**Benchtop slot die coater for single sheets**

**Who and why**
- Solar-cell laboratories coat glass sheets with perovskite ink by hand or on roll machines.
- They need a bench machine that lays an even wet film on one sheet at a time.

**What it must do**
- Take sheets from 100 x 100 to 300 x 300 mm, up to 3.2 mm thick.
- Lay 10 to 80 µm of wet film in one pass, even within 5% except in the outer 10 mm.
- Run at up to 80 mm/s with a 10 µm film; thicker films may run slower.
- Quench the film with nitrogen in the same pass, from a height set by hand between 2 and 6 mm.
- Leave no more than 7 mL of ink between ink bottle and lip after a run.
- Open at least 25 mm above the thickest sheet for loading.
- Let the die come off for washing after each run, and return without a new height setting.

**Place and supplies**
- Bench space 700 wide, 1,000 deep and 750 mm high; mass at most 150 kg.
- 220 V single phase; nitrogen at 3 bar and vacuum at -0.8 bar through 6 mm hoses.
- Ink in 40 mL vials, 25 mm across and 108 mm tall.
- Ventilated room, 18 to 28 °C. The inks contain strong solvents; spills must not reach the drives.

**Safety**
- A descending die may press on a hand with 150 N at most, whatever its motor does.
- Emergency stops to ISO 13850, wiring to IEC 60204-1.

**Business**
- 60 machines a year.
- Parts and labour under 15,000 euros each; tooling under 5,000 euros in all.
- The maker is a laboratory equipment firm with a machine shop, sheet metal and welding. Its suppliers cast, mould, extrude, print, grind, cut stone, coat and make electronics.

**Design reasoning**

**What a 5% film demands**

Film thickness is flow divided by width and speed, so pump and travel must both run smoothly. A 10 µm film, 300 mm wide at 80 mm/s, takes 10 µm x 300 x 80 = 240 µL/s. A full sheet at 80 µm takes 7.2 mL.

Flow through a thin slot goes with the cube of its height. For a 0.04 mm slot, 5% of flow is only 0.04 x 0.05 / 3 = 0.0007 mm. The slot faces must therefore be lapped, and nothing may bend them afterwards.

**One column beside the sheet**

A bridge on two lanes is the stiffest layout. From the chuck's middle to the outer side of one lane and its wall is 404.5 mm, so two lanes make the cabinet 809 mm wide. The bench allows 700.

A moving chuck under a fixed die is narrower, but a covered slot as wide as the chuck then lies where ink drips. I keep the sheet still and run one column in a lane 160 mm wide. An arm reaches 268 mm from the column's middle to the die's middle. Its load hardly changes during a pass, so its sag can be levelled out once.

The nitrogen outlet trails the lip by 62 mm. A 300 mm sheet thus needs 362 mm of travel; I give it 400.

**A common bed for rails and chuck**

Rails and chuck share one ground steel plate, 20 mm thick, so no cabinet panel lies between lip and sheet. A rectangular granite base over the same 468 x 728 mm, 100 mm thick, weighs about 94 kg against the plate's 31. It would lift the machine from 128 to about 191 kg.

The plate stands on six posts of 40 x 40 x 3 tube. Two of them stand under the lane's inner edge, to resist its twisting under the arm.

Only the chuck is granite, 336 mm square and 40 thick. It laps flat, and a knock raises no burr under the glass. It rests on three seats, each over a levelling jack. Six springs of about 36 N hold it down, so the aluminium carrier can slip under it as it grows. Nine vacuum holes span 64 mm, which even a 100 mm sheet covers. A drained gutter under the stone's edge catches spills.

**Steady travel at a bearable price**

A toothed belt is cheap, but its stretch and tooth mesh can print bands across the film. A linear motor with its scale is smooth but strains the price. A ground 16 x 5 ball screw with a 200 W servo turns at 960 rpm for 80 mm/s. Two size 20 rails guide the carriage, and bellows cover the lane.

**A lift that can only push up**

With its nut bolted to the die's slide, the lift motor could press the lip down with about 850 N at rated torque. Instead the nut only carries the slide from below. If the lip meets a hand, the nut runs on alone and a touch sensor stops it.

The slide weighs about 138 N, or 14 kg, by estimate. Two springs carry 30 N each at the top and 55 N each at the sheet. At rest that leaves 138 - 60 = 78 N at most, and 28 N at the sheet. A stop screw keeps the lip 0.03 mm off the bare stone.

A motor in line with the screw would reach about 770 mm high. I hang it in front of the arm and drive the 12 x 4 ball screw through a 2:1 belt. One motor turn then moves the die 2 mm. The motor has a brake, because a ball screw can run back under load.

**The die and its ink**

Two 316L halves clamp a shim whose opening is 300 mm wide and whose 0.04 mm thickness is the slot. The manifold's floor is level, so the slot is 31 mm long but for the last 2 mm at each end. Its roof rises to a bleed, which lets the air out.

On a 100 mm sheet, a 300 mm opening would spill two thirds of the ink beside the glass. Twenty more shims therefore come with the machine, with openings from 100 to 290 mm in steps of 10 mm. The widest that fits a sheet leaves less than 10 / 2 = 5 mm bare along each edge, well inside the outer 10 mm. Each also fills the slot beside its opening, but leaves the manifold free, so air still reaches the bleed.

The manifold is 1.5 mm deep and holds 2,100 mm² x 1.5 = 3.2 mL. Tubes, slot and passages bring the total after a run to about 5.5 mL. Twice the depth would break the 7 mL limit.

A gear pump pulses, and its gears hold ink back after a run. A glass syringe of 14.6 mm bore and 60 mm stroke sweeps 10 mL, enough for the thickest full sheet. It rides with the column, so its tube to the die is only 346 mm long.

For washing, four M8 bolts come out while the die still hangs on two pins. Two fine screws rest on these pins and keep the die's height and tilt.

**Gas height by hand**

The gas knife hangs on two small slides. Each micrometer's ball runs in a 45 degree slot, so half a millimetre of spindle gives half a millimetre of height.

**Made without moulds**

At 60 a year, a mould for the hood alone could use up the tooling budget. The skins of cabinet and hood are 1.5 mm steel: laser cut, bent or rolled, welded and powder coated. The deck is 2 mm aluminium.

The frame is sawn tube, welded and stress-relieved; its six pads are then milled level. The bed is milled, ground and nickel plated. Column, arm, carriage and pump blocks are milled from 6061; the pump blocks are also anodised. Their shapes let related bores and faces be cut in one holding. The die is milled, ground and lapped, and its shims wire-cut. Plenum plate and vial holder are milled acetal.

I buy guides, screws, motors, bellows, syringe, valve, micrometers, sensors, drives and switchgear.

**Order of assembly**

1. Weld the frame; fit floor, electrics and feet.
2. Bolt down the bed; fit rails, travel screw, motor and carriage.
3. Join stone and carrier, and set them on the jacks.
4. Build column, arm and pump, and bolt them to the carriage.
5. Fit lift, gas knife and belt drive, then the die.
6. Fit bellows, hood, end caps, deck and side panels.

**Check against the brief**

- Sheets: met in size, on 336 mm of stone; the hold on thin ones stays open. The vacuum holds a 100 mm sheet with 113 mm² x 0.08 N/mm² = 9 N, and the shims leave less than 5 mm bare along each edge; evenness with the narrower ones is to be tested.
- Film range: volume and flow suffice; the film itself is to be tested. 80 µm is limited to about 21 mm/s by the plunger's 3 mm/s.
- Evenness of 5%: to be tested. The gap may stray by about 4 µm over a pass, by estimate.
- Speed: met; the drive is set for 100 mm/s, and the plunger needs 240 / 167 = 1.4 of its 3 mm/s.
- Quench in one pass: met. The knife stands 1.1 to 7.6 mm over the sheet with a 0.1 mm coating gap. How well its gas sets the film is to be tested.
- Ink left after a run: met, about 5.5 mL with the syringe empty.
- Loading height: met, 34.3 mm over a 3.2 mm sheet.
- Die back at its height: to be tested.
- Space: met without the guard, to be checked with it. The machine is 616 wide over the stop button and panel screws, about 820 deep over the regulator knob, and 651 high.
- Supplies and vials: met. The inlet takes 220 V, the unions 6 mm hoses and the holder a 25 mm vial. Work at 18 to 28 °C is to be tested. Over these 10 °C the aluminium column grows by 145 x 0.000023 x 10 = 0.033 mm; how much of that reaches the lip's 0.03 mm gap must be worked out first.
- Mass: met at 128 kg without the guard, to be confirmed by weighing with it.
- Force on a hand: 78 N at rest by estimate, to be tested. The blow of the 14 kg slide at its motor's top speed has yet to be worked out.
- Spills: gutter, seal and bellows are provided; to be tested.
- Stops and wiring: two emergency stops act through a safety relay; conformity to be tested.
- Cost and tooling: not costed; both have to be reckoned against the 15,000 and 5,000 euros before release. Ball screws, plain milling and bent sheet serve both aims.

Some weak spots remain. The die works in the open, and the travel drive can push with 720 N at rated torque. I therefore limit its torque to 0.13 N m, save for braking: 720 x 0.13 / 0.64 = 146 N, where a pass needs about 100 N. The limit is to be tested. A setting can fail, so safe travel is still missed: before release the machine also needs a vented guard round sheet, die and moving hood that cuts the drives' torque when it is opened, within the bench space and the 22 kg still free. Its doors, vents and switches have to be worked out, and so has their wiring, for the two stops take both inputs of the safety relay. The hood's emergency stop must then move outside it. The model does not yet have this guard, and still carries that stop on the hood. A hand of about 145 N on the stone's worst corner can rock it, though it settles back on its seats; it needs stronger springs or seats set wider apart. The vacuum grips only the sheet's middle, so the edges of thin sheets may lift: the chuck must get outer holes that can be shut off for small sheets.

design.py (build123d, millimetres) builds the pieces and their assembly, and ends with product, the parts list, where each made piece names the folder of its shop programs. Its other words: bodies: what moves as one, the first standing still; joins: how the copies of a body hold; joints: a tree, each at 0 in the pose drawn; stops: copies that meet at the end of a range; loops: pins that close a linkage; couples: gears, screws, belts and cables; springs: their two ends; order: each copy with the way it comes from, and how far; show: about six seconds of the product at work; along: threaded on before the wire is fixed; slings: cloth or cord fast to two bodies; yearly: how many are made in a year; spec: the ratings, loads, sizes and flows of such a product; drives: what moves each axis; tools: tool points with their payload; unit: two parts of one bought reducer or screw; harnesses: wires and cables with their ends, holds and runs, cut to length. Part 1 of 9:

FILE: design.py
"""Benchtop sheet slot die coater for 300 x 300 sheets.

x runs along the die, y along the travel, z up. A column rides in a lane beside a granite vacuum chuck; its arm
carries the die and a gas knife on a lift, and a syringe pump stands in the column. AT_... is where a piece's
own origin lies in the machine.
"""
import math
from dataclasses import dataclass
from functools import cache

from build123d import *


RIGHT, LEFT = Vector(1, 0, 0), Vector(-1, 0, 0)
BACK, FRONT = Vector(0, 1, 0), Vector(0, -1, 0)
UP, DOWN = Vector(0, 0, 1), Vector(0, 0, -1)
ORIGIN = (0, 0, 0)
SIDES = (-1, 1)
CUT = Mode.SUBTRACT

# ---------------------------------------------------------------- standard sizes
CAP, BUTTON, SUNK, GRUB = "ISO4762", "ISO7380", "ISO10642", "ISO4026"
PITCH = {2.5: 0.45, 3: 0.5, 4: 0.7, 5: 0.8, 6: 1, 8: 1.25, 10: 1.5, 16: 2}
CLEARANCE = {2.5: 2.9, 3: 3.4, 4: 4.5, 5: 5.5, 6: 6.6, 8: 9}
COUNTERBORE = {2.5: 5, 3: 6, 4: 8, 5: 10, 6: 11, 8: 14}
CAP_HEAD = {2.5: (4.5, 2), 3: (5.5, 2.5), 4: (7, 3), 5: (8.5, 4), 6: (10, 5), 8: (13, 6)}  # across, key
BUTTON_HEAD = {3: (5.7, 2), 4: (7.6, 2.5), 5: (9.5, 3)}
INK_PORT, INK_PITCH, INK_PORT_DEPTH = 6.35, 0.907, 6  # 1/4-28 flat-bottom port
GAS_PORT, GAS_PITCH, GAS_PORT_DEPTH = 9.73, 0.907, 9  # G1/8 port
INK_TUBE, INK_BORE, GAS_TUBE, GAS_BORE = 3.2, 1.6, 6, 4
ELBOW_MOUTH = Vector(21, 0, 12)
FERRULE_D, FERRULE_L = 5.3, 1.5
CLINCH = {3: (4.2, 6.3, 1.5), 4: (5.4, 7.9, 2)}  # self-clinching nuts: hole, across, high
CLINCH_HOLE = {d: sizes[0] for d, sizes in CLINCH.items()}
RIVET_NUT_THREAD, RIVET_NUT_D, RIVET_NUT_L, RIVET_NUT_TAPPED = 5, 7, 11, 6.5  # as set
NIPPLE_THREAD, NIPPLE_PITCH, NIPPLE_IN = 6, 0.75, 4  # grease nipple M6 x 0.75
STUD_D, STUD_L, STUD_FOOT, STUD_FLANGE, STUD_NUT_H, LUG_RING_T, LOCK_WASHER_T = 4, 10, 9, 0.8, 3.2, 0.8, 0.5  # flanged weld stud
EARTH_STACK = LUG_RING_T + LOCK_WASHER_T
BLADE, BLADE_PITCH = (6.3, 0.8, 8), 14  # flat tab 6.3
PRESS, SLIP = 0.02, 0.02  # holes for bought pins are reamed so much under or over
LEAD_IN, ROOT_R = 0.5, 3


@dataclass(frozen=True)
class Guide:
    """Catalogue sizes of a profile rail and its ball block."""
    width: float
    height: float
    pitch: float
    hole: float
    bore: float
    seat: float
    top: float
    block_width: float
    block_length: float
    under: float
    across: float
    along: float
    thread: float
    deep: float


RAIL_20 = Guide(20, 17.5, 60, 6, 9.5, 9, 30, 44, 77.5, 4.6, 32, 36, 5, 6)  # rail 20, square block 20
RAIL_15 = Guide(15, 10, 40, 3.5, 6, 5.5, 16, 32, 42, 4, 25, 20, 3, 4.5)  # mini rail 15
RAIL_9 = Guide(9, 6.5, 20, 3.5, 6, 3, 10, 20, 40, 2, 15, 16, 3, 3)  # mini rail 9, long block


@dataclass(frozen=True)
class Servo:
    """Catalogue sizes of a square servo motor."""
    size: float
    length: float
    flange: float
    circle: float
    hole: float
    spigot: float
    spigot_h: float
    shaft: float
    shaft_l: float


SERVO_60 = Servo(60, 85, 7, 70, 5.5, 50, 3, 14, 30)
SERVO_40 = Servo(40, 110, 5, 46, 4.5, 30, 2.5, 8, 25)
OUTLET, OUTLET_H, ENCODER_OUTLET, BRAKE_OUTLET, POWER_OUTLET = 16, 10, 16, 29, 42  # cable outlets, from the motor's tail
KEY, KEY_L, KEY_IN_SHAFT, KEY_IN_HUB = 2, 10, 1.2, 1  # DIN 6885 for shaft 8
STEPPER, STEPPER_L, STEPPER_HOLES, STEPPER_SPIGOT, STEPPER_SHAFT = 42, 34, 31, 22, 5  # NEMA 17

# ---------------------------------------------------------------- cabinet
WIDTH, LENGTH, CORNER_R = 585, 800, 50
SKIN, FLANGE = 1.5, 15
BOTTOM, TOP = 65, 350
SIDE_X, END_Y = WIDTH / 2, LENGTH / 2
SEAM_Y, SEAM_GAP, PANEL_SCREW_Y, PANEL_SCREW_PITCH = 322, 0.5, 315, 132
MID_Z = (BOTTOM + TOP) / 2
STRIP_IN, STRIP_OUT, STRIP_H = 12, 22, 279
LUG_W, LUG_LEG, LUG_T, LUG_HOLE = 30, 38, 5, 27
LANE_X, LANE_HALF, LANE_FRONT, LANE_REAR, LANE_R = 156, 80, -367, 358, 25
LEFT_RIM, RIM_HOLE = 12, 4.8
DECK_T, DECK_LEFT, DECK_END, DECK_R, DECK_LANE_R = 2, -279, 385, 35, 28
HATCH_X, HATCH_Y = (-245, 15), (220, 355)  # service openings under the deck
ANGLE_T, ANGLE_W, ANGLE_H = 2, 18, 22  # the angles that carry the deck
BEARER_X, BEARER_OFF, DECK_LEDGE_L = (-271, 55), 184, 115
PORT_X, USB_Z, LAN_Z, USB_HOLES, LAN_HOLES = -153.5, 145, 115, 17.5, 30
USB_WINDOW, LAN_WINDOW = (9.5, 4), (15, 14)
USB_DEEP, LAN_DEEP, SCREEN_DEEP, BUTTON_DEEP, INLET_DEEP = 20, 19, 28, 42, 28
CONSOLE_Y, CONSOLE_Z, CONSOLE_L, CONSOLE_H, CONSOLE_DEEP = -80, 230, 290, 130, 30
SCREEN_OFF, START_OFF, BUTTON_HOLE, BUTTON_NOTCH, LEGEND_D, LEGEND_T = 67, -110, 22.5, (3.2, 24.1), 60, 0.5
MUSHROOM_D, MUSHROOM_H, SIDE_STOP, HOOD_STOP = 40, 29, (-272, 305), (165, 616)  # emergency stops: y, z on the left panel and x, z on the hood's back
SCREEN_BEZEL, SCREEN_BODY, SCREEN_HOLES = (138, 92), (116, 80), (129, 70)
FAN_X, FAN_Z, FAN, FAN_T, FAN_HOLES, FAN_HUB, FAN_STRUT, FAN_BLADES = -110, 260, 80, 25, 71.5, 32, 3, 7
INLET_X, SERVICE_Z, INLET_WINDOW, INLET_HOLES = 135, 150, (28, 48), 40
UNIONS, UNION_THREAD, UNION_L = [(35, 212), (0, SERVICE_Z), (-35, SERVICE_Z), (-225, 262)], 14, 28  # x, z of nitrogen, vacuum, vent and drain
NICHE_X, NICHE_Z, NICHE_W, NICHE_H, NICHE_DEEP = -23, 242, 80, 116, 50  # the catch pot's recess in the rear wall
POT_W, POT_DEEP, POT_H, POT_Z, POT_HOLES = 52, 46, 32, 258, 40  # catch pot's head
POT_STUB_D, POT_STUB_L, POT_PORT_PITCH, POT_PORT_H, POT_DIP = 12, 14, 14, 22, 6
POT_INLET, POT_OUTLET = (Vector(x, -POT_DEEP / 2 - POT_STUB_L, POT_PORT_H) for x in (-POT_PORT_PITCH / 2, POT_PORT_PITCH / 2))
JAR_D, JAR_H, JAR_WALL, JAR_THREAD, JAR_PITCH, JAR_NECK, JAR_MOUTH, JAR_SEAL_T = 38, 50, 2, 32, 4, 10, 26, 2  # neck GL 32
REGULATOR_W, REGULATOR_L, REGULATOR_THREAD, REGULATOR_NECK, REGULATOR_KNOB = 34, 75, 28, 8, 20
REGULATOR_INLET, REGULATOR_OUTLET = Vector(0, REGULATOR_W / 2, REGULATOR_L - 10), Vector(0, -8, REGULATOR_L)

# ---------------------------------------------------------------- frame and bed
FOOT_X, FOOT_YS, FOOT_D, FOOT_STEM, FOOT_H, FOOT_PAD = 215, (-355, 300), 50, 8, 100, 1.5
TUBE, TUBE_WALL, TUBE_R, SILL_L, FOOT_PLATE_T = 40, 3, 4, 770, 8
SILL_Z = BOTTOM + FOOT_PLATE_T
SILL_TOP = SILL_Z + TUBE
BED_TOP, BED_T = 255, 20
BED_UNDER = BED_TOP - BED_T
BED_FRONT, BED_REAR, BED_RIGHT, BED_WAIST, BED_LEFT, WING_HALF = -368, 360, 240, 45, -228, 160
BED_WINDOW_X, BED_WINDOW_L = (-155, -5), 190
PAD_IN, PAD_OUT, PAD_W, PAD_T, PAD_HOLE, PAD_HOLE_PITCH = 56, 24, 50, 10, 38, 28
POSTS = [(-FOOT_X, -103), (-FOOT_X, 77), (FOOT_X, -240), (FOOT_X, 190), (86, FOOT_YS[0]), (95, FOOT_YS[1])]  # the last two keep the lane from twisting under the arm
PAD_TURNS = (180, 180, 0, 0, -90, 0)
CARRY_BLOCK, CARRY_L, CARRY_THREAD, CARRY_SPAN = (40, 25), 25, 16, 460  # sockets for four carrying bars or eye bolts, behind the side panels
POST_H, CROSS_L = BED_UNDER - PAD_T - SILL_TOP, 2 * FOOT_X - TUBE
PAN_W, PAN_L, PAN_R, PAN_OVER_FLANGES, PAN_FLANGE_L = 566, 792, 45, 578, 590
AIR_SLOT, AIR_SLOTS, AIR_SLOT_PITCH, AIR_INLET_X, AIR_INLET_Y = (30, 5), 20, 12, 260, -170
VENT, EYE_THREAD, EYE_YS, DATUM_W, DATUM_H = 4, 10, (-330, 150), 8, 3

# ---------------------------------------------------------------- chuck
DIE_X = -112  # middle of chuck, die and lift
CHUCK_Y, CHUCK, CHUCK_TOP, CHUCK_SCREWS_AT = -13, 336, 357.5, 150
LIP_Z, LEAST_GAP, COAT_GAP, THICKEST_SHEET = 393, 0.03, 0.1, 3.2
CHUCK_T, CARRIER, CARRIER_T = 40, 352, 15
CHUCK_GAP, CHUCK_SEAL_T, CHUCK_SEAL_H = 1, 1.5, 6  # the seal is squeezed into the gap round the stone
GUTTER_IN, GUTTER_OUT, GUTTER_DEEP, SUMP_D, SUMP = CHUCK - 4, CARRIER - 5, 6, 16, (-130, 164)  # holds 60 mL
VACUUM_HOLE, VACUUM_PITCH, CHUCK_BORE = 4, 30, 10
CHUCK_CAP_D, CHUCK_CAP_H, CHUCK_CAP_SUNK = CHUCK_BORE + 0.1, 3, 0.5
CHUCK_SEAT_D, CHUCK_SEAT_H, SPUR_W, SPUR_DEEP = 24, 0.5, 12, 3  # the stone's three seats, and the gutter's spurs under its screws
HOLD_D, HOLD_L, HOLD_HEAD, HOLD_THREAD, HOLD_IN, HOLD_HOLE = 5, 35, (9, 4), 4, 8, 6  # shoulder screws
HOLD_SPRING_D, HOLD_WIRE, HOLD_COILS, HOLD_FREE, HOLD_FITTED = 8, 1, 7, 22, 15  # 5.1 N/mm: each presses the stone down with 36 N
HOLD_SPRING_Z = HOLD_L - SPUR_DEEP - HOLD_FITTED
PLENUM_PLATE, PLENUM_PLATE_R, PLENUM_HOLES, PLENUM_PLAY, PLENUM_WASHER = 116, 10, 96, 2, (4.3, 9, 0.8)
INSERT_D, INSERT_L, INSERT_SUNK, INSERT_HOLE = 7.8, 12, 0.5, 8  # bonded into the stone
PLENUM_D, PLENUM_DEEP, CHUCK_RING, CHUCK_CORD = 96, 3, 105, 2
RING_GROOVE, RING_GROOVE_DEEP = (CHUCK_RING / 2, CHUCK_RING / 2 + CHUCK_CORD + 1), 0.8 * CHUCK_CORD
CHUCK_UNDER, CHUCK_BEVEL = CHUCK_TOP - CHUCK_T, 1
CARRIER_UNDER = CHUCK_UNDER - CARRIER_T
JACKS = [(-205, CHUCK_Y - 138), (-205, CHUCK_Y + 138), (20, CHUCK_Y)]
JACK_THREAD, JACK_PITCH, JACK_IN, JACK_HEX = 16, 1, 10, 22
JACK_SHOULDER, JACK_RELIEF_D, JACK_RELIEF_W, JACK_CHAMFER, JACK_H = 16, 14.4, 3, 0.8, CARRIER_UNDER - BED_TOP

# ---------------------------------------------------------------- travel axis
TRAVEL = (-235, 165)
TRAVEL_LEAD, TRAVEL_SCREW_D = 5, 16
SLED_Y, SLED_L, SLED_W, SLED_T, SLED_LIP_W, SLED_LIP_H = 32, 176, 160, 35, 6, 5
SLED_Z = BED_TOP + RAIL_20.top
SLED_TOP = SLED_Z + SLED_T
SLED_FRONT, SLED_REAR = SLED_Y - SLED_L / 2, SLED_Y + SLED_L / 2
RAIL_SPAN, RAIL_L, RAIL_HOLES, BLOCK_SPAN = 112, 580, 10, 96
RAIL_Y = SLED_Y + sum(TRAVEL) / 2
AXIS_H, SUPPORT_HOLES, SUPPORT_SHOULDER = 25, 46, 32.5  # BK 12, BF 12
AXIS_Z = BED_TOP + AXIS_H
THREAD_FRONT, THREAD_REAR, BK_L, BF_L, BK_ROWS = -281, 217, 25, 20, 13
SEAT_L, END_L = 36, 15  # screw ends 10 and 12
FLOAT_IN, FLOAT_D, FLOAT_W, FLOAT_L, CIRCLIP_D, CIRCLIP_T = 6, 10, 8, 11, 9.6, 1  # floating end for BF 12, with a groove for DIN 471
COUPLING_D, COUPLING_L, COUPLING_HUB, COUPLING_SCREW_UP = 32, 35, 12, 11
NUT_D, NUT_CIRCLE, NUT_FLANGE_T, HOUSING_W, HOUSING_H, HOUSING_L = 28, 38, 10, 52, 40, 40  # ball nut 16
TUNNEL_W, TUNNEL_H = 64, AXIS_Z + HOUSING_H / 2 - SLED_Z
GREASE_Y, GREASE_H, GREASE_BORE, GREASE_DROP, GREASE_CORD = -(HOUSING_L + NUT_FLANGE_T) / 2, 24, 4, 3, 1.5  # passage through the carriage to the nut's flange
GREASE_SEAT, GREASE_SEAT_DEEP = 6.5, 1.1
BRACKET_Y, BRACKET_T, BRACKET_HALF, BRACKET_WING, BRACKET_WING_H = 290, 12, 31, 46, 20
MOTOR_Y = BRACKET_Y + BRACKET_T
BUFFER_D, BUFFER_L, BUFFER_H, STOP_W, STOP_L, STOP_H, STOP_FOOT = 20, 15, 41, 22, 42, 52, 12  # rated thrust squeezes a buffer by 4.5; metal meets after 5
BUFFER_STUD, BUFFER_STUD_L, STOP_X = 6, 10, LANE_X + 58
SENSOR_X, SENSOR_HOLES, SENSOR_BASE, SENSOR_T, SENSOR_LEAD = 61, 19, 3, 7, 3
FLAG_T, FLAG_NOSE, FLAG_L = 1.5, 3, 20
LIMIT_AHEAD, HOME_AHEAD = 4, 30  # of the buffers; the carriage stops from full speed in 2
SENSOR_YS = [SLED_FRONT + y for y in (TRAVEL[0] + FLAG_NOSE + LIMIT_AHEAD, TRAVEL[1] + FLAG_L - HOME_AHEAD, TRAVEL[1] + FLAG_L - LIMIT_AHEAD)]
CHAIN_X, CHAIN_W, CHAIN_H, CHAIN_FIXED, CHAIN_MOVING, CHAIN_BEND, CHAIN_LUG = 262, 40, 25, 75, 110, 202, 24
TRAY_T, TRAY_Y, TRAY_X = 3, (20, 160), (205, 286)
CHAIN_WALL, CHAIN_R, CHAIN_TIE, CHAIN_LOW = 2.5, 75, 37, SILL_TOP + TRAY_T
CHAIN_HIGH = CHAIN_LOW + 2 * CHAIN_R + CHAIN_H
CHAIN_LINKS, CHAIN_CHEEK, CHAIN_BAR, CHAIN_PIVOT = 16, 4, 12, 8
CHAIN_BUNDLE, CHAIN_CABLE_L = 19.5, round(2 * CHAIN_BEND - CHAIN_FIXED - CHAIN_MOVING + 2 * CHAIN_TIE + math.pi * (CHAIN_R + 2))
CABLE_WAY = (10, 42)  # y of the cable passage through carriage and pedestal
CHANNEL_T, CHANNEL_DEEP, CHANNEL_HIGH, CHANNEL_LUG = 1, 28, 54, 14
PEDESTAL_W, PEDESTAL_TOP = 124, 345
LANE_END_T, LEDGE_IN, LEDGE_TOP, LEDGE_T, GUIDE_IN, GUIDE_OUT = 10, 64, 331, 3, 81, 99
GUIDE_MID, GUIDE_SCREW_Z = (GUIDE_IN + GUIDE_OUT) / 2, 338
BELLOWS_HALF, BELLOWS_TOP, PLEATS, PLEAT_DEEP, CLOTH = 79.5, 347, 17, 15, 0.8
END_FRAME_T, END_FRAME_SCREW_Z, END_FRAME_SCREWS_AT, END_PLEAT = 1.5, 325, 45, 16
STIFFENER_T, STIFFENER_HOOK, STIFFENER_PLAY = 1, 4, 0.2
LEDGE_GAP_L, LEDGE_GAP_DEEP, LEDGE_GAP_R = 90, STIFFENER_HOOK + 1, 12
PLEAT_RANGE = (CLOTH - END_PLEAT, math.hypot(END_PLEAT, 2 * PLEAT_DEEP) - END_PLEAT)  # from folded flat to taut

# ---------------------------------------------------------------- hood; heights from the cabinet's top
FACE_Y, HOOD_DEEP, HOOD_T = -41, 146, 1.5
HOOD_LEFT, HOOD_RIGHT, HOOD_INNER, SKIRT_X = -281, 241, 84.5, 258
HOOD_H, HOOD_FOOT, SOFFIT, SKIRT_FOOT, SKIRT_KNEE, SKIRT_TOP = 301, 1, 135, 5, 48, 66
HOOD_LEFT_R, HOOD_RIGHT_R = 40, 88
NOTCH_HALF, NOTCH_H, NOTCH_R, NOTCH_DEEP = 121, 210.5, 18, 26
MIC_SLOT, MIC_SLOT_TOP = 18, 172.5
PUMP_X, WINDOW_HALF, WINDOW_H, WINDOW_R = 162, 31, 253.5, 8
WALL_FLANGE, WALL_REACH, WALL_SCREW_X, WALL_SCREW_ZS, WALL_TAB = 12.5, 43, 92, (369.5, 466), (49, 512.5)
SIDE_SCREW_Y, SIDE_SCREW_ZS = 43.5, (427, 533)
TAB_W, TAB_L, TAB_T, COVER_FLANGE = 20, 12, 3, 47
HOOD_REAR = FACE_Y + HOOD_DEEP

# ---------------------------------------------------------------- column, arm and lift
COLUMN_W, ARM_FACE, ARM_T, ARM_UNDER, ARM_H, ARM_LEFT = 116, 45, 50, 490, 100, -232
ARM_Y, ARM_TOP, COLUMN_RIGHT = ARM_FACE + ARM_T / 2, ARM_UNDER + ARM_H, LANE_X + COLUMN_W / 2
COLUMN_BOLTS, COLUMN_DOWELS, DOWEL_D, DOWEL_L = (84, 26), {PEDESTAL_TOP: 100, ARM_UNDER: 84}, 6, 20  # the dowels' span in each joint
STAY_D, STAY_WALL, STAY_L = 10, 2, HOOD_REAR - HOOD_T - ARM_FACE - ARM_T
ARM_POCKETS, ARM_WEB, ARM_FLANGE = [(-188, -118), (-106, -36), (2, 86)], 14, 19
LIFT = (CHUCK_TOP + LEAST_GAP - LIP_Z, 2)
LIFT_LEAD, LIFT_SCREW_D, LIFT_Y = 4, 12, 24
PLATE_W, PLATE_FACE, PLATE_T, PLATE_UNDER, PLATE_H = 236, -13, 12, 479, 141
PLATE_BACK = PLATE_FACE + PLATE_T
LIFT_RAIL_OFF, LIFT_RAIL_L, LIFT_RAIL_Z, LIFT_BLOCK_ZS = 95, 140, 550, (510, 557)
RISER_W, RISER_H = 40, 92
RISER_FACE = PLATE_BACK + RAIL_15.top
LIFT_NUT_D, LIFT_NUT_CIRCLE, LIFT_NUT_FLANGE_T = 24, 32, 8
SADDLE_Z, SADDLE_W, SADDLE_H, SADDLE_BORE, SADDLE_SCREW_PITCH = 553, 80, 16, LIFT_NUT_D + 2, 30
LIFT_HOUSING_X, LIFT_HOUSING_H, LIFT_HOUSING_BACK = (-SADDLE_W / 2, 27), 16, 43
SADDLE_UNDER, SADDLE_TOP = SADDLE_Z - SADDLE_H / 2, SADDLE_Z + SADDLE_H / 2
LIFT_NUT_Z = SADDLE_UNDER - LIFT_HOUSING_H / 2
GUIDE_PIN_D, GUIDE_PIN_L, GUIDE_PIN_IN, GUIDE_PIN_OFF, GUIDE_PIN_HOLE = 6, 55, 14, 21, 6.1
STOP_PIN_D, STOP_PIN_L, STOP_PIN_OFF, STOP_PIN_IN, STOP_SLOT_DEEP, STOP_SLOT_PLAY = 8, 20, -30, 12, 8, 0.2
NUT_OVERRUN, TOP_PLAY = 1.5, 0.5  # the nut's stop lies so far below the slide's, the slide's upper stop so far above the nut's
LIFT_OFF = LIFT[1] + TOP_PLAY - LIFT[0]
REST_OFF, REST_Y, REST_PIN_Z, REST_PIN_L, REST_PIN_IN = 34, 36, 499.5, 30, 16  # the slide's lower stop: a set screw that lands on a pin
TOP_PIN_Z = SADDLE_TOP + LIFT[1] + TOP_PLAY + STOP_PIN_D / 2
TOUCH_OFF, TOUCH_THREAD, TOUCH_PITCH, TOUCH_L, TOUCH_GAP = -34, 5, 0.5, 25, 0.5  # it switches when the saddle is 0.2 off the nut's housing
BALANCE_OFF, BALANCE_ZS, BALANCE_Y = 49, (487, 579), (PLATE_BACK + ARM_FACE) / 2
BALANCE_D, BALANCE_WIRE, BALANCE_COILS, BALANCE_FREE = 13, 1.4, 35, 71  # 0.72 N/mm: each pulls 30 N with the die up and 55 N with it down
ANCHOR_D, ANCHOR_NECK, ANCHOR_GROOVE, ANCHOR_L, ANCHOR_THREAD, ANCHOR_IN = 7, 4, 2, 26, 5, 8
BEARING_PLATE_W, BEARING_PLATE_T, FK_D, FK_CIRCLE, FK_FLANGE, FK_L = 56, 12, 34, 42, 10, 27  # FK 10
FK_Z = ARM_TOP + BEARING_PLATE_T
LIFT_SHOULDER, LIFT_THREAD_L = FK_Z + FK_FLANGE - FK_L, 103
BELT_PITCH, BELT_W, BELT_CENTRES, SMALL_TEETH, LARGE_TEETH, PULLEY_Z, PULLEY_HUB = 3, 9, 205, 20, 40, 622, 7  # 501-3M
LIFT_MOTOR_X, LIFT_MOTOR_Z, MOUNT_W, MOUNT_T, MOUNT_BACK = DIE_X + BELT_CENTRES, 611, 46, 8, 75
GUARD_T, GUARD_X, GUARD_Y, GUARD_Z, GUARD_H, GUARD_HOLE = 1, (-26, BELT_CENTRES + 18), (-25, 35), 627, 19, 17  # from the lift screw
GUARD_POSTS, GUARD_POST_D, GUARD_POST_WALL = [(x, ARM_FACE + 6) for x in (-65, 50)], 10, 2.5
BELT_BACK, BELT_TOOTH, BELT_TAKE_UP, MOUNT_WASHER = 1.2, (1.7, 1.15), 2, (5.3, 10, 1)
LIFT_SENSOR_OFF, LIFT_FLAG_Z, LIFT_FLAG_H = -59, 552, 16
TOP_AHEAD = 1  # the home sensor switches so far ahead of the stop
KEY_Z = PULLEY_Z + PULLEY_HUB

# ---------------------------------------------------------------- die; heights from the lip
DIE_L, DIE_EARS, DIE_H, DIE_HALF, SHIM = 334, 346, 70, 22, 0.04
NOSE, LIP_LAND, EAR_H, PRY_GAP, COAT_W = 10, 0.5, 16, 5, 300
SLOT_Y = FACE_Y + DIE_HALF
DIE_TOP = LIP_Z + DIE_H
DIE_SCREW_PITCH, DIE_SCREW_H, DIE_END_SCREW, DIE_END_SCREW_HS = 50.5, 60, 159, (17, 52)
FEED_H = 39
SLOT_LAND, MANIFOLD_EAVES, MANIFOLD_RIDGE, MANIFOLD_DEEP, MANIFOLD_R = 31, 35.5, 40.5, 1.5, 2
DIE_DOWEL_X, DIE_DOWEL_D, DIE_DOWEL_L = 143, 5, 16
FEED_W, FEED_T, FEED_BELOW, FEED_ABOVE, FEED_HOLES = 28, 15, 7, 11, 18
FEED_RING, FEED_CORD = 3, 1.5
BLEED_Y, BLEED_REACH, BLEED_TURN = -34, 26, 212
FEED_BORE, BLEED_BORE, INLET_BORE, FEED_SEAT = 2.5, 3, 2, FEED_RING + 2 * FEED_CORD + 0.2
DOME_W, VENT_H = 4, 46  # the manifold's highest point, over the feed
BAR_L, BAR_FACE, BAR_H, BAR_SCREW_PITCH = 228, -36, 21, 71
HANGER_OFF, HANGER_W, HANGER_FACE, HANGER_HOLES = 83, 45, -34, 31
HANGER_RELIEF, HANGER_BAR_HOLES = 1, 24  # the bar's threads lie inboard of its outer counterbores
DIE_PIN_D, DIE_PIN_L, DIE_PIN_OUT, DIE_PIN_H, DIE_PIN_SLOT = 6, 24, 13, 7, 6.2  # two pins in the lift plate carry the die
TILT_THREAD, TILT_PITCH, TILT_L, TILT_Y = 4, 0.25, 10, -21.5  # 8 degrees on one screw tilt the lip by 0.01 over its width

# ---------------------------------------------------------------- gas knife and its micrometer stages
KNIFE_RANGE, MIC_PITCH, MIC_SLEEVE_L, MIC_NUT_L = (-6, 0.5), 0.5, 28, 10
MIC_OFF, MIC_Z, MIC_STEM, MIC_SPINDLE, MIC_TIP, THIMBLE_D, THIMBLE_OUT = 145, 508.5, 9.5, 5, 22, 12.5, 42
MIC_BRACKET_W, MIC_BRACKET_T, MIC_BRACKET_UP, MIC_BRACKET_DOWN = 16, 10, 11, 22.5
SHUTTER_Y, SHUTTER_H, MIC_KEY_WAY = HOOD_T + 1, 52, 10
STAGE_T, STAGE_UNDER, STAGE_H, STAGE_CAP, STAGE_PAD_H, STAGE_REAR = 12, 487, 75, 11, 13, 27
STAGE_RAIL_Y, STAGE_BLOCK_Z, STAGE_TOE = 15, 527, 18.5
STAGE_SKIRT_H = 55  # with the die down its top is still 20 inside the hood
SLIDE_T, SLIDE_TOP, SLIDE_UNDER = 10, 547, 441
SPRING_D, SPRING_WIRE, SPRING_COILS, SPRING_FREE, SPRING_POCKET = 6, 0.6, 14, 38, 3
RAMP_Y = FACE_Y + MIC_TIP + MIC_SPINDLE / 2 * math.sqrt(2)  # where the floor of the ball's slot crosses the micrometer's axis
RAMP_RISE, RAMP_DROP, RAMP_CHEEK, RAMP_W, RAMP_ROOT, SPRING_SEAT = 12, 2, 7, MIC_SPINDLE + 0.1, 0.5, SPRING_D + 0.5
KNIFE_LAND, KNIFE_PIN_D, KNIFE_PIN_THREAD, KNIFE_FEED, KNIFE_PLENUM_DEEP = 1, 6, 5, 5, 11
KNIFE_L, KNIFE_T, KNIFE_TIP_Z, KNIFE_H, KNIFE_PIN_Z = 320, 15.9, 400, 61, 451
KNIFE_CAP_T, KNIFE_CAP_H, KNIFE_SLOT, KNIFE_PLENUM, KNIFE_PORT_OFF = 6, 40, 0.1, (14, 26), 82
KNIFE_TOP_OFF, KNIFE_TOP_PITCH = 110, 9  # two screws on top of the knife, a fixing point for a shield

# ---------------------------------------------------------------- syringe pump and vial
PUMP_T, PUMP_HALF, PUMP_TOP, PUMP_FIX, PUMP_FIX_ZS = 8, 43, 608, 38, (370.5, 531.5)
PUMP_BACK = FACE_Y + PUMP_T
PUMP_SLOT_W, PUMP_SLOT_Z = 18, (392.5, 516)
STROKE, PUMP_LEAD, PUMP_SCREW_D, PUMP_AXIS_Y = 60, 1, 8, -11
PUMP_BLOCK_W, PUMP_BLOCK_T, PUMP_BLOCK_REAR, LOWER_BLOCK_Z, UPPER_BLOCK_Z, PUMP_BLOCK_PITCH = 68, 10, 12, 380, 516, 25
ROD_D, ROD_OFF, ROD_IN, BUSH_D, BUSH_L = 10, 22, 8, 19, 55  # rated thrust tilts the slider with 12 N m
SLIDER_Z, SLIDER_H, SLIDER_REAR = LOWER_BLOCK_Z + PUMP_BLOCK_T + STROKE, 40, 3
PUMP_NUT_D, PUMP_NUT_CIRCLE, PUMP_NUT_FLANGE_T = 10.2, 16, 3.5
PUMP_BEARING_D, PUMP_BEARING_W, PUMP_BEARING_SHOULDER = 16, 5, 13  # bearing 625
PUMP_BEARING_SEAT = PUMP_BEARING_D - PRESS / 2
PUMP_ENCODER_D, PUMP_ENCODER_L, ENCODER_POCKET = 30, 12, 34
PUSHER_W, PUSHER_Z, PUSHER_T, PUSHER_FRONT, PUSHER_SCREW_ZS, THUMB_THREAD = 16, 457.5, 10, -67, (474.5, 484.5), 3
SYRINGE_Y, BARREL_D, BARREL_BORE, BARREL_Z, PLUNGER_D = -59, 18, 14.6, (473, 553), 7
PLUNGER_SEAT, PLUNGER_NECK, THUMB_Z = 2, 5, 6  # the thumb screw's tip stands in the plunger's groove
PLUNGER_SOCKET, PLUNGER_LEAD_IN = 7.3, 1
THUMB_SHANK = SYRINGE_Y - PLUNGER_NECK / 2 - PUSHER_FRONT + 1
COLLAR_D, COLLAR_T, COLLAR_IN, COLLAR_RING, COLLAR_CORD, COLLAR_RING_Z = 19, 2, 9, 12, 1.5, 6.5
VALVE_Z, VALVE_D, VALVE_L, VALVE_NECK_D, VALVE_NECK_L, PLUG_D, PORT_ANGLES = 577.5, 26, 15, 24, 10, 10, (30, 150, 270)
FITTING_L, VALVE_COVER_T = 24, 1.5
VALVE_PILOT_D, VALVE_PILOT_L, VALVE_SHAFT_L, TANG_T, TANG_L = 9, 3, 20, 3, 11  # the motor's shaft ends in two flats
TANG_PLAY, TANG_END_PLAY, PLUG_END_PLAY = 0.1, 1.5, 0.05
VIAL_X, VIAL_Y, VIAL_D, VIAL_Z, VIAL_H = 226, -58, 25, 400, 108
VIAL_THREAD, VIAL_PITCH, VIAL_BEAD, VIAL_NECK_H = 20, 3.2, 1, 10  # screw neck 20-400
HOLDER_W, HOLDER_Z, HOLDER_H, HOLDER_BEVEL, HOLDER_WINDOW, HOLDER_WINDOW_BACK = 37, 387, 49, 9, (403, 418), 3


# ---------------------------------------------------------------- helpers
def about(middle, size):
    """The two ends of a size that is centred on middle."""
    return middle - size / 2, middle + size / 2


def row(middle, pitch, count):
    return [middle + pitch * (k - (count - 1) / 2) for k in range(count)]


def polar(radius, angle):
    return radius * math.cos(math.radians(angle)), radius * math.sin(math.radians(angle))


def circle_of(diameter, angles=(45, 135, 225, 315)):
    return [polar(diameter / 2, a) for a in angles]


def facing(point, way, across=None):
    """A place whose z axis points along way."""
    return Plane(origin=point, z_dir=way, x_dir=across or (BACK if abs(way.X) > 0.5 else RIGHT)).location


def block(x, y, z, mode=Mode.ADD):
    """A block between three pairs of faces."""
    with Locations((sum(x) / 2, sum(y) / 2, sum(z) / 2)):
        Box(abs(x[1] - x[0]), abs(y[1] - y[0]), abs(z[1] - z[0]), mode=mode)


def boss(points, way, diameter, length, mode=Mode.ADD):
    with Locations(*[facing(p, way) for p in points]):
        Cylinder(diameter / 2, length, align=(Align.CENTER, Align.CENTER, Align.MIN), mode=mode)


def bore(points, way, diameter, depth):
    boss(points, way, diameter, depth, CUT)


def chamfered_mouths(points, way, diameter, size=LEAD_IN):
    with Locations(*[facing(p, way) for p in points]):
        Cone(diameter / 2 + size, diameter / 2, size, align=(Align.CENTER, Align.CENTER, Align.MIN), mode=CUT)


def button_hole(at):
    """A 22 hole with its notch."""
    with Locations(at):
        Cylinder(BUTTON_HOLE / 2, 4 * SKIN, mode=CUT)
        Box(BUTTON_NOTCH[0], BUTTON_NOTCH[1] - BUTTON_HOLE / 2, 4 * SKIN, align=(Align.CENTER, Align.MIN, Align.CENTER), mode=CUT)


def outline(*corners):
    """A sketch through corners (u, v), rounded where a radius follows."""
    with BuildSketch(mode=Mode.PRIVATE) as shape:
        Polygon(*[c[:2] for c in corners], align=None)
        for u, v, radius in (c for c in corners if len(c) == 3):
            fillet(shape.vertices().sort_by_distance((u, v, 0))[0], radius)
    return shape.sketch


def window(u, v, radius):
    return outline((u[0], v[0], radius), (u[1], v[0], radius), (u[1], v[1], radius), (u[0], v[1], radius))


def slot(start, end, width):
    a, b = Vector(start), Vector(end)
    with BuildSketch(mode=Mode.PRIVATE) as shape:
        SlotCenterPoint((a + b) / 2, b, width)
    return shape.sketch


def hexagon(flats):
    return outline(*circle_of(flats / math.cos(math.radians(30)), range(0, 360, 60)))


def octagon(u, v, bevel):
    return outline((u[0] + bevel, v[0]), (u[1] - bevel, v[0]), (u[1], v[0] + bevel), (u[1], v[1] - bevel),
                   (u[1] - bevel, v[1]), (u[0] + bevel, v[1]), (u[0], v[1] - bevel), (u[0], v[0] + bevel))


def bent(thickness, *corners):
    """The section of a bent sheet. corners follow one face, with the metal on their left; a third number is
    that face's radius, else the inside radius is one thickness."""
    points = [Vector(c[:2]) for c in corners]
    ways = [(b - a).normalized() for a, b in zip(points, points[1:])]
    near, far = [], []
    for corner, point, before, after in zip(corners, points, [ways[0], *ways], [*ways, ways[-1]]):
        other = point + UP.cross(before + after) * (thickness / (1 + before.dot(after)))
        turn = before.cross(after).Z
        radius = corner[2] if len(corner) == 3 else thickness * (2 if turn > 0 else 1)
        rounded = abs(turn) > 1e-6
        near.append((point.X, point.Y, radius)[:2 + rounded])
        far.append((other.X, other.Y, radius - math.copysign(thickness, turn))[:2 + rounded])
    return outline(*near, *far[::-1])


def prism(sketch, axis, span, mode=Mode.ADD):
    """Extrudes a sketch along "X" (drawn in y, z), "Y" (x, z) or "Z" (x, y)."""
    plane, way = {"X": (Plane.YZ, RIGHT), "Y": (Plane.XZ, BACK), "Z": (Plane.XY, UP)}[axis]
    extrude(Pos(way * min(span)) * (plane * sketch), amount=abs(span[1] - span[0]), dir=way, mode=mode)


def turned(*corners, mode=Mode.ADD):
    """Revolves corners (radius, z) about z."""
    revolve(Plane.XZ * outline(*corners), Axis.Z, mode=mode)


def folded_tray(thickness, x, y, floor, rim):
    """Four walls folded from a floor, between these outer faces; above a relief the walls run on to the corners."""
    rise = math.copysign(thickness, rim - floor)
    for axis, (a, b), (start, end) in (("X", y, x), ("Y", x, y)):
        corners = [(a, rim), (a, floor), (b, floor), (b, rim)]
        prism(bent(thickness, *corners[::1 if rise > 0 else -1]), axis, (start + 3 * thickness, end - 3 * thickness))
        for u, v in ((a, a + thickness), (b - thickness, b)):
            prism(outline((u, floor + 3 * rise), (v, floor + 3 * rise), (v, rim), (u, rim)), axis, about((start + end) / 2, end - start - 2 * thickness - SEAM_GAP))


@dataclass
class Screws:
    """Like screws that do one job: the way their shanks point, and the seats of their heads in the machine."""
    name: str
    standard: str
    d: float
    length: float
    way: Vector
    seats: list

    def seen_from(self, at):
        """Seats and way in the coordinates of the piece that lies at this place."""
        plane = Plane(at)
        return [plane.to_local_coords(Vector(p)) for p in self.seats], plane.to_local_coords(plane.origin + self.way)

    def copies(self):
        return [facing(p, -self.way) * make_screw(self.standard, self.d, self.length) for p in self.seats]

    @property
    def names(self):
        return [f"{self.name}-{k + 1}" for k in range(len(self.seats))]


def clearance_holes(at, *sets):
    for screws in sets:
        seats, way = screws.seen_from(at)
        bore(seats, way, CLEARANCE[screws.d], screws.length)
        if screws.standard == SUNK:
            with Locations(*[facing(p, way) for p in seats]):
                Cone(1.12 * screws.d, screws.d / 2, 0.62 * screws.d, align=(Align.CENTER, Align.CENTER, Align.MIN), mode=CUT)


def counterbored_holes(at, *sets, deep=100):
    clearance_holes(at, *sets)
    for screws in sets:
        seats, way = screws.seen_from(at)
        bore(seats, -way, COUNTERBORE[screws.d], deep)


def clinch_holes(at, *sets):
    for screws in sets:
        bore(*screws.seen_from(at), CLINCH_HOLE[screws.d], screws.length)


def tapped_holes(at, *sets, past=3):
    """Threads that run so many pitches past the screws' tips."""
    for screws in sets:
        bore(*screws.seen_from(at), screws.d, screws.length + past * PITCH[screws.d])


# ---------------------------------------------------------------- places
FEET = [(s * FOOT_X, y) for y in FOOT_YS for s in SIDES]
AT_SILLS = [Pos(s * FOOT_X, 0, SILL_Z + TUBE / 2) for s in SIDES]
AT_PADS = [Pos(x, y, BED_UNDER) * Rot(Z=turn) for (x, y), turn in zip(POSTS, PAD_TURNS)]
AT_CARRY_BLOCKS = [facing((s * (FOOT_X + TUBE / 2), y, SILL_TOP - TUBE_R - CARRY_BLOCK[1] / 2), RIGHT * s) for s in SIDES for y in about(0, CARRY_SPAN)]
AT_TRAY = Pos(0, 0, SILL_TOP)
AT_PAN = Pos(0, 0, SILL_Z - SKIN)
AT_BED = Pos(0, 0, BED_TOP)
AT_WRAP = Pos(0, 0, BOTTOM)
AT_RIM = Pos(0, 0, TOP)
AT_RIGHT_PANEL, AT_LEFT_PANEL = Pos(SIDE_X, 0, TOP), Pos(-SIDE_X, 0, TOP)
AT_STRIPS = [facing((s * (SIDE_X - SKIN), e * PANEL_SCREW_Y, MID_Z), LEFT * s, BACK * e) for e in SIDES for s in SIDES]
AT_LUGS = [Pos(s * FOOT_X, e * (END_Y - SKIN), SILL_TOP) * Rot(Z=90 + 90 * e) for e in SIDES for s in SIDES]
CONSOLE_X = -SIDE_X + CONSOLE_DEEP
AT_CONSOLE = facing((CONSOLE_X, CONSOLE_Y, CONSOLE_Z), RIGHT)
AT_SCREEN, AT_START_BUTTON = (AT_CONSOLE * Pos(u, 0, 0) for u in (SCREEN_OFF, START_OFF))
AT_STOP_BUTTONS = [facing((-SIDE_X, *SIDE_STOP), RIGHT), facing((HOOD_STOP[0], HOOD_REAR, HOOD_STOP[1]), FRONT)]
AT_USB, AT_LAN = (facing((PORT_X, SKIN - END_Y, z), BACK) for z in (USB_Z, LAN_Z))
AT_FAN = facing((FAN_X, END_Y - SKIN, FAN_Z), FRONT)
AT_INLET = facing((INLET_X, END_Y, SERVICE_Z), BACK)
AT_UNIONS = [facing((x, END_Y, z), BACK) for x, z in UNIONS]
AT_REGULATOR = facing((UNIONS[0][0], END_Y - SKIN, SERVICE_Z), FRONT)
AT_NICHE = facing((NICHE_X, END_Y - NICHE_DEEP, NICHE_Z), FRONT)
AT_POT = Pos(NICHE_X, END_Y - NICHE_DEEP + POT_DEEP / 2, POT_Z)
AT_BEARERS = [Pos(sum(BEARER_X) / 2, CHUCK_Y + e * BEARER_OFF, TOP - SKIN) * Rot(Z=90 * e) for e in SIDES]
AT_DECK_LEDGES = [Pos(SKIN - SIDE_X, y, TOP - SKIN) for y in about(CHUCK_Y, CHUCK + 4 * CHUCK_GAP + DECK_LEDGE_L)]

AT_CHUCK = Pos(DIE_X, CHUCK_Y, CHUCK_UNDER)
CHUCK_SEATS = [(x - DIE_X, y - CHUCK_Y) for x, y in JACKS]
HOLD_DOWNS = [(s * CHUCK_SCREWS_AT, y) for s in SIDES for y in row(0, CHUCK_SCREWS_AT, 3)]
PLENUM_PATTERN = [(x, y) for x in about(0, PLENUM_HOLES) for y in about(0, PLENUM_HOLES)]
AT_CHUCK_ELBOW = facing((DIE_X, CHUCK_Y, CARRIER_UNDER), DOWN, BACK)
AT_DRAIN_ELBOW = AT_CHUCK * facing((*SUMP, -CARRIER_T), DOWN, BACK)
RAIL_XS = about(LANE_X, RAIL_SPAN)
DATUM_X = RAIL_XS[0] - RAIL_20.width / 2
TRAVEL_BLOCKS = [(x, y) for x in RAIL_XS for y in about(SLED_Y, BLOCK_SPAN)]
AT_TRAVEL_BLOCKS = [Pos(x, y, BED_TOP) * Rot(Z=0 if y > SLED_Y else 180) for x, y in TRAVEL_BLOCKS]
BLOCK_NIPPLE, SLED_NIPPLE, LIFT_NUT_NIPPLE = (0, RAIL_20.block_length / 2, 24), (0, -SLED_L / 2, GREASE_H), (-14, 0, -LIFT_NUT_FLANGE_T)
AT_SLED = Pos(LANE_X, SLED_Y, SLED_Z)
AT_HOUSING = Pos(LANE_X, 0, AXIS_Z)
AT_TRAVEL_NUT = facing((LANE_X, -HOUSING_L / 2, AXIS_Z), BACK)
AT_TRAVEL_SCREW = facing((LANE_X, THREAD_REAR, AXIS_Z), BACK)
AT_COUPLING = AT_TRAVEL_SCREW * Pos(0, 0, SEAT_L)
AT_FLOATING_RING = facing((LANE_X, THREAD_FRONT - FLOAT_IN, AXIS_Z), FRONT)
AT_BK, AT_BF = Pos(LANE_X, THREAD_REAR + BK_L / 2, BED_TOP), Pos(LANE_X, THREAD_FRONT - BF_L / 2, BED_TOP)
AT_BRACKET = Pos(LANE_X, BRACKET_Y, AXIS_Z)
AT_TRAVEL_MOTOR = facing((LANE_X, MOTOR_Y, AXIS_Z), FRONT)
AT_TRAVEL_CASE = AT_TRAVEL_MOTOR * Rot(Z=180)
AT_STOPS = [Pos(STOP_X, SLED_FRONT + TRAVEL[0] - BUFFER_L, BED_TOP) * Rot(Z=180), Pos(STOP_X, SLED_REAR + TRAVEL[1] + BUFFER_L, BED_TOP)]
AT_TRAVEL_SENSORS = [facing((SENSOR_X, y, BED_TOP), UP, across) for y, across in zip(SENSOR_YS, (RIGHT, LEFT, RIGHT))]
AT_TRAVEL_FLAG = Pos(SENSOR_X, SLED_FRONT, SLED_Z)
AT_CHAIN = Pos(CHAIN_X, 0, CHAIN_LOW)
AT_CHAIN_BRACKET = Pos(LANE_X + SLED_W / 2, CHAIN_MOVING - CHAIN_LUG / 2, CHAIN_HIGH + CHAIN_WALL)
AT_CHAIN_END = Pos(CHAIN_X, CHAIN_MOVING, CHAIN_HIGH)
AT_LANE_ENDS = [Pos(LANE_X, BED_FRONT, BED_UNDER) * Rot(Z=180), Pos(LANE_X, BED_REAR, BED_UNDER)]
AT_GUIDE = Pos(LANE_X, 0, LEDGE_TOP)
AT_FIXED_FRAMES = [Pos(LANE_X, BED_FRONT, BELLOWS_TOP), Pos(LANE_X, BED_REAR, BELLOWS_TOP) * Rot(Z=180)]  # y points along each bellows, toward the column
BELLOWS_LS = (SLED_FRONT - BED_FRONT, BED_REAR - SLED_REAR)
AT_MOVING_FRAMES = [at * Pos(0, long - END_FRAME_T) for at, long in zip(AT_FIXED_FRAMES, BELLOWS_LS)]
AT_STIFFENERS = [at * Pos(0, END_FRAME_T + END_PLEAT) for at in AT_FIXED_FRAMES]
AT_PEDESTAL = Pos(LANE_X, SLED_Y, SLED_TOP)
AT_CHANNEL = Pos(LANE_X + PEDESTAL_W / 2, 0, SLED_TOP)

AT_COLUMN = Pos(LANE_X, ARM_Y, PEDESTAL_TOP)
AT_ARM = Pos(0, ARM_FACE, ARM_UNDER)
AT_RISERS = [Pos(DIE_X + s * LIFT_RAIL_OFF, RISER_FACE, sum(LIFT_BLOCK_ZS) / 2) for s in SIDES]
AT_LIFT_PLATE = Pos(DIE_X, PLATE_FACE, PLATE_UNDER)
LIFT_RAIL_XS = about(DIE_X, 2 * LIFT_RAIL_OFF)
LIFT_BLOCKS = [(x, z) for x in LIFT_RAIL_XS for z in LIFT_BLOCK_ZS]
AT_LIFT_HOUSING = Pos(DIE_X, LIFT_Y, LIFT_NUT_Z)
AT_SADDLE = Pos(DIE_X, LIFT_Y, SADDLE_Z)

AT_TOUCH_SENSOR = Pos(DIE_X + TOUCH_OFF, LIFT_Y, SADDLE_UNDER + TOUCH_GAP)
AT_STOP_PINS = [facing((DIE_X + STOP_PIN_OFF, LIFT_HOUSING_BACK - STOP_PIN_IN, LIFT_NUT_Z), BACK), facing((DIE_X, ARM_FACE + STOP_PIN_IN, TOP_PIN_Z), FRONT)]
BALANCE_XS = about(DIE_X, 2 * BALANCE_OFF)
AT_ANCHORS = [facing((x, y, z), way) for y, z, way in zip((PLATE_BACK, ARM_FACE), BALANCE_ZS, (BACK, FRONT)) for x in BALANCE_XS]
AT_LIFT_NUT = Pos(DIE_X, LIFT_Y, LIFT_NUT_Z - LIFT_HOUSING_H / 2)
AT_NIPPLES = [*(at * facing(BLOCK_NIPPLE, BACK) for at in AT_TRAVEL_BLOCKS), AT_LIFT_NUT * facing(LIFT_NUT_NIPPLE, DOWN)]
AT_FK = Pos(DIE_X, LIFT_Y, FK_Z)
AT_LIFT_SCREW = Pos(DIE_X, LIFT_Y, LIFT_SHOULDER)
AT_LIFT_MOTOR = Pos(LIFT_MOTOR_X, LIFT_Y, LIFT_MOTOR_Z)
AT_LIFT_CASE = AT_LIFT_MOTOR * Rot(Z=-90)
AT_GUARD = Pos(DIE_X, LIFT_Y, GUARD_Z)
LIFT_SENSOR_Z = LIFT_FLAG_Z + LIFT[1] + LIFT_FLAG_H / 2 - TOP_AHEAD
AT_LIFT_SENSOR = facing((DIE_X + LIFT_SENSOR_OFF, ARM_FACE, LIFT_SENSOR_Z), FRONT)
AT_LIFT_FLAG = Pos(DIE_X + LIFT_SENSOR_OFF, PLATE_BACK, LIFT_FLAG_Z)

AT_FRONT_HALF, AT_REAR_HALF = Pos(DIE_X, SLOT_Y, LIP_Z), Pos(DIE_X, SLOT_Y + SHIM, LIP_Z)
AT_FEED = Pos(DIE_X, FACE_Y, LIP_Z + FEED_H)
AT_BLEED = Pos(DIE_X, BLEED_Y, DIE_TOP) * Rot(Z=BLEED_TURN)
AT_BAR = Pos(DIE_X, BAR_FACE, PLATE_UNDER)
AT_HANGERS = [Pos(DIE_X + s * HANGER_OFF, HANGER_FACE, DIE_TOP) for s in SIDES]

MIC_XS = about(DIE_X, 2 * MIC_OFF)
AT_STAGES = [Pos(DIE_X + s * PLATE_W / 2, 0, STAGE_UNDER) for s in SIDES]
AT_MIC_BRACKETS = [Pos(x, FACE_Y, MIC_Z) for x in MIC_XS]
AT_MICS = [facing((x, FACE_Y, MIC_Z), BACK) for x in MIC_XS]
AT_SLIDES = [Pos(x, 0, MIC_Z) for x in MIC_XS]
STAGE_FACES = [DIE_X + s * (PLATE_W / 2 + STAGE_T) for s in SIDES]
AT_KNIFE = Pos(DIE_X, STAGE_REAR + KNIFE_T, KNIFE_TIP_Z)
AT_KNIFE_ELBOW = AT_KNIFE * Pos(KNIFE_PORT_OFF, -KNIFE_T / 2, KNIFE_H)
SPRING_Z = (SLIDE_TOP - SPRING_POCKET, STAGE_UNDER + STAGE_H + SPRING_POCKET)

AT_PUMP = Pos(PUMP_X, FACE_Y, PEDESTAL_TOP)
AT_LOWER_BLOCK, AT_UPPER_BLOCK, AT_SLIDER = (Pos(PUMP_X, PUMP_AXIS_Y, z) for z in (LOWER_BLOCK_Z, UPPER_BLOCK_Z, SLIDER_Z))
AT_PUMP_NUT = Pos(PUMP_X, PUMP_AXIS_Y, SLIDER_Z + SLIDER_H)
AT_PUSHER = Pos(PUMP_X, SYRINGE_Y, PUSHER_Z)
AT_PUMP_SENSOR = facing((PUMP_X, PUMP_BLOCK_REAR, UPPER_BLOCK_Z + PUMP_BLOCK_T / 2), BACK, LEFT)
AT_PUMP_FLAG = Pos(PUMP_X, SLIDER_REAR, SLIDER_Z + SLIDER_H)
AT_VALVE = facing((PUMP_X, FACE_Y, VALVE_Z), FRONT)
AT_VALVE_MOTOR = facing((PUMP_X, PUMP_BACK, VALVE_Z), FRONT)
VALVE_CENTRE = Vector(PUMP_X, SYRINGE_Y, VALVE_Z)
PORT_FLOOR = VALVE_D / 2 - INK_PORT_DEPTH
TO_VIAL, TO_DIE = (Vector(polar(1, a)[0], 0, polar(1, a)[1]) for a in PORT_ANGLES[:2])
FEED_FLOOR = Vector(DIE_X, FACE_Y - FEED_T / 2, LIP_Z + FEED_H + FEED_ABOVE - INK_PORT_DEPTH)
AT_FITTINGS = [*(facing(VALVE_CENTRE + way * PORT_FLOOR, way) for way in (TO_VIAL, TO_DIE)), Pos(FEED_FLOOR)]
AT_SYRINGE = Pos(PUMP_X, SYRINGE_Y, BARREL_Z[1])
AT_HOLDER = Pos(VIAL_X, VIAL_Y, HOLDER_Z)
VIAL_PORT, DIE_PORT = (at.position for at in AT_FITTINGS[:2])
VIAL_TUBE_PATH = [VIAL_PORT, VIAL_PORT + TO_VIAL * 54, *((x, SYRINGE_Y, z) for x, z in ((243, 612), (255, 586), (245, 548), (222, 498), (226, 406)))]
DIE_TUBE_PATH, DIE_TUBE_L = [[46, -58, 614], [-42, -54, 604], [-103, -50, 552]], 346

AT_HOOD = Pos(0, FACE_Y, TOP)
AT_REAR_COVER = Pos(0, HOOD_REAR, TOP)
TABS = [(-190, TOP + HOOD_H - HOOD_T, DOWN), (138, TOP + HOOD_H - HOOD_T, DOWN), (HOOD_LEFT + HOOD_T, 585, RIGHT), (HOOD_RIGHT - HOOD_T, 480, LEFT)]
AT_TABS = [facing((x, HOOD_REAR - HOOD_T, z), FRONT, inward) for x, z, inward in TABS]
AT_SPACERS = [Pos(COLUMN_RIGHT, SIDE_SCREW_Y, z) for z in SIDE_SCREW_ZS]

# ---------------------------------------------------------------- electrical plate
GEAR_W, GEAR_Y, GEAR_T, STANDOFF_L, STANDOFF_D = 380, (-330, 272), 4, {3: 12, 4: 8}, {3: 4.2, 4: 7.1}
GEAR_Z = SILL_Z - SKIN + STANDOFF_L[4]
GEAR_TOP = GEAR_Z + GEAR_T
AT_GEAR = Pos(0, 0, GEAR_Z)
GEAR_POSTS = [(s * 145, y) for s in SIDES for y in (-320, -29, 262)]
DIN_XS, DIN_Y, DIN_L, DIN_W, DIN_H = (-87, 87), 10, 300, 35, 7.5
TIER_IN, TIER_UP, CLAMP_BELOW = 14, 18, 8


@dataclass(frozen=True)
class RailDevice:
    """Place and catalogue sizes of a device on a DIN rail; each tier on either side has so many push-in terminals."""
    name: str
    x: float
    y: float
    wide: float
    long: float
    high: float
    shoulder: float
    ways: int
    tiers: int = 1

    @property
    def at(self):
        return Pos(self.x, self.y, GEAR_TOP + DIN_H)

    def clamps(self, side, tier):
        """Where the wires enter, from the front to the rear."""
        return [side * (self.long / 2 - tier * TIER_IN) + (0, y, self.shoulder + tier * TIER_UP - CLAMP_BELOW) for y in row(0, self.wide / self.ways, self.ways)]


CONTROLLER = RailDevice("Controller", DIN_XS[0], -65, 130, 90, 75, 55, 20)
SAFETY_RELAY = RailDevice("Safety relay", DIN_XS[0], 28, 35, 99, 110, 60, 6, 3)
SIGNAL_TERMINALS = RailDevice("Signal terminals", DIN_XS[0], 100, 83, 48, 40, 34, 16)
SUPPLY = RailDevice("Power supply", DIN_XS[1], -89, 72, 90, 51, 38, 8)
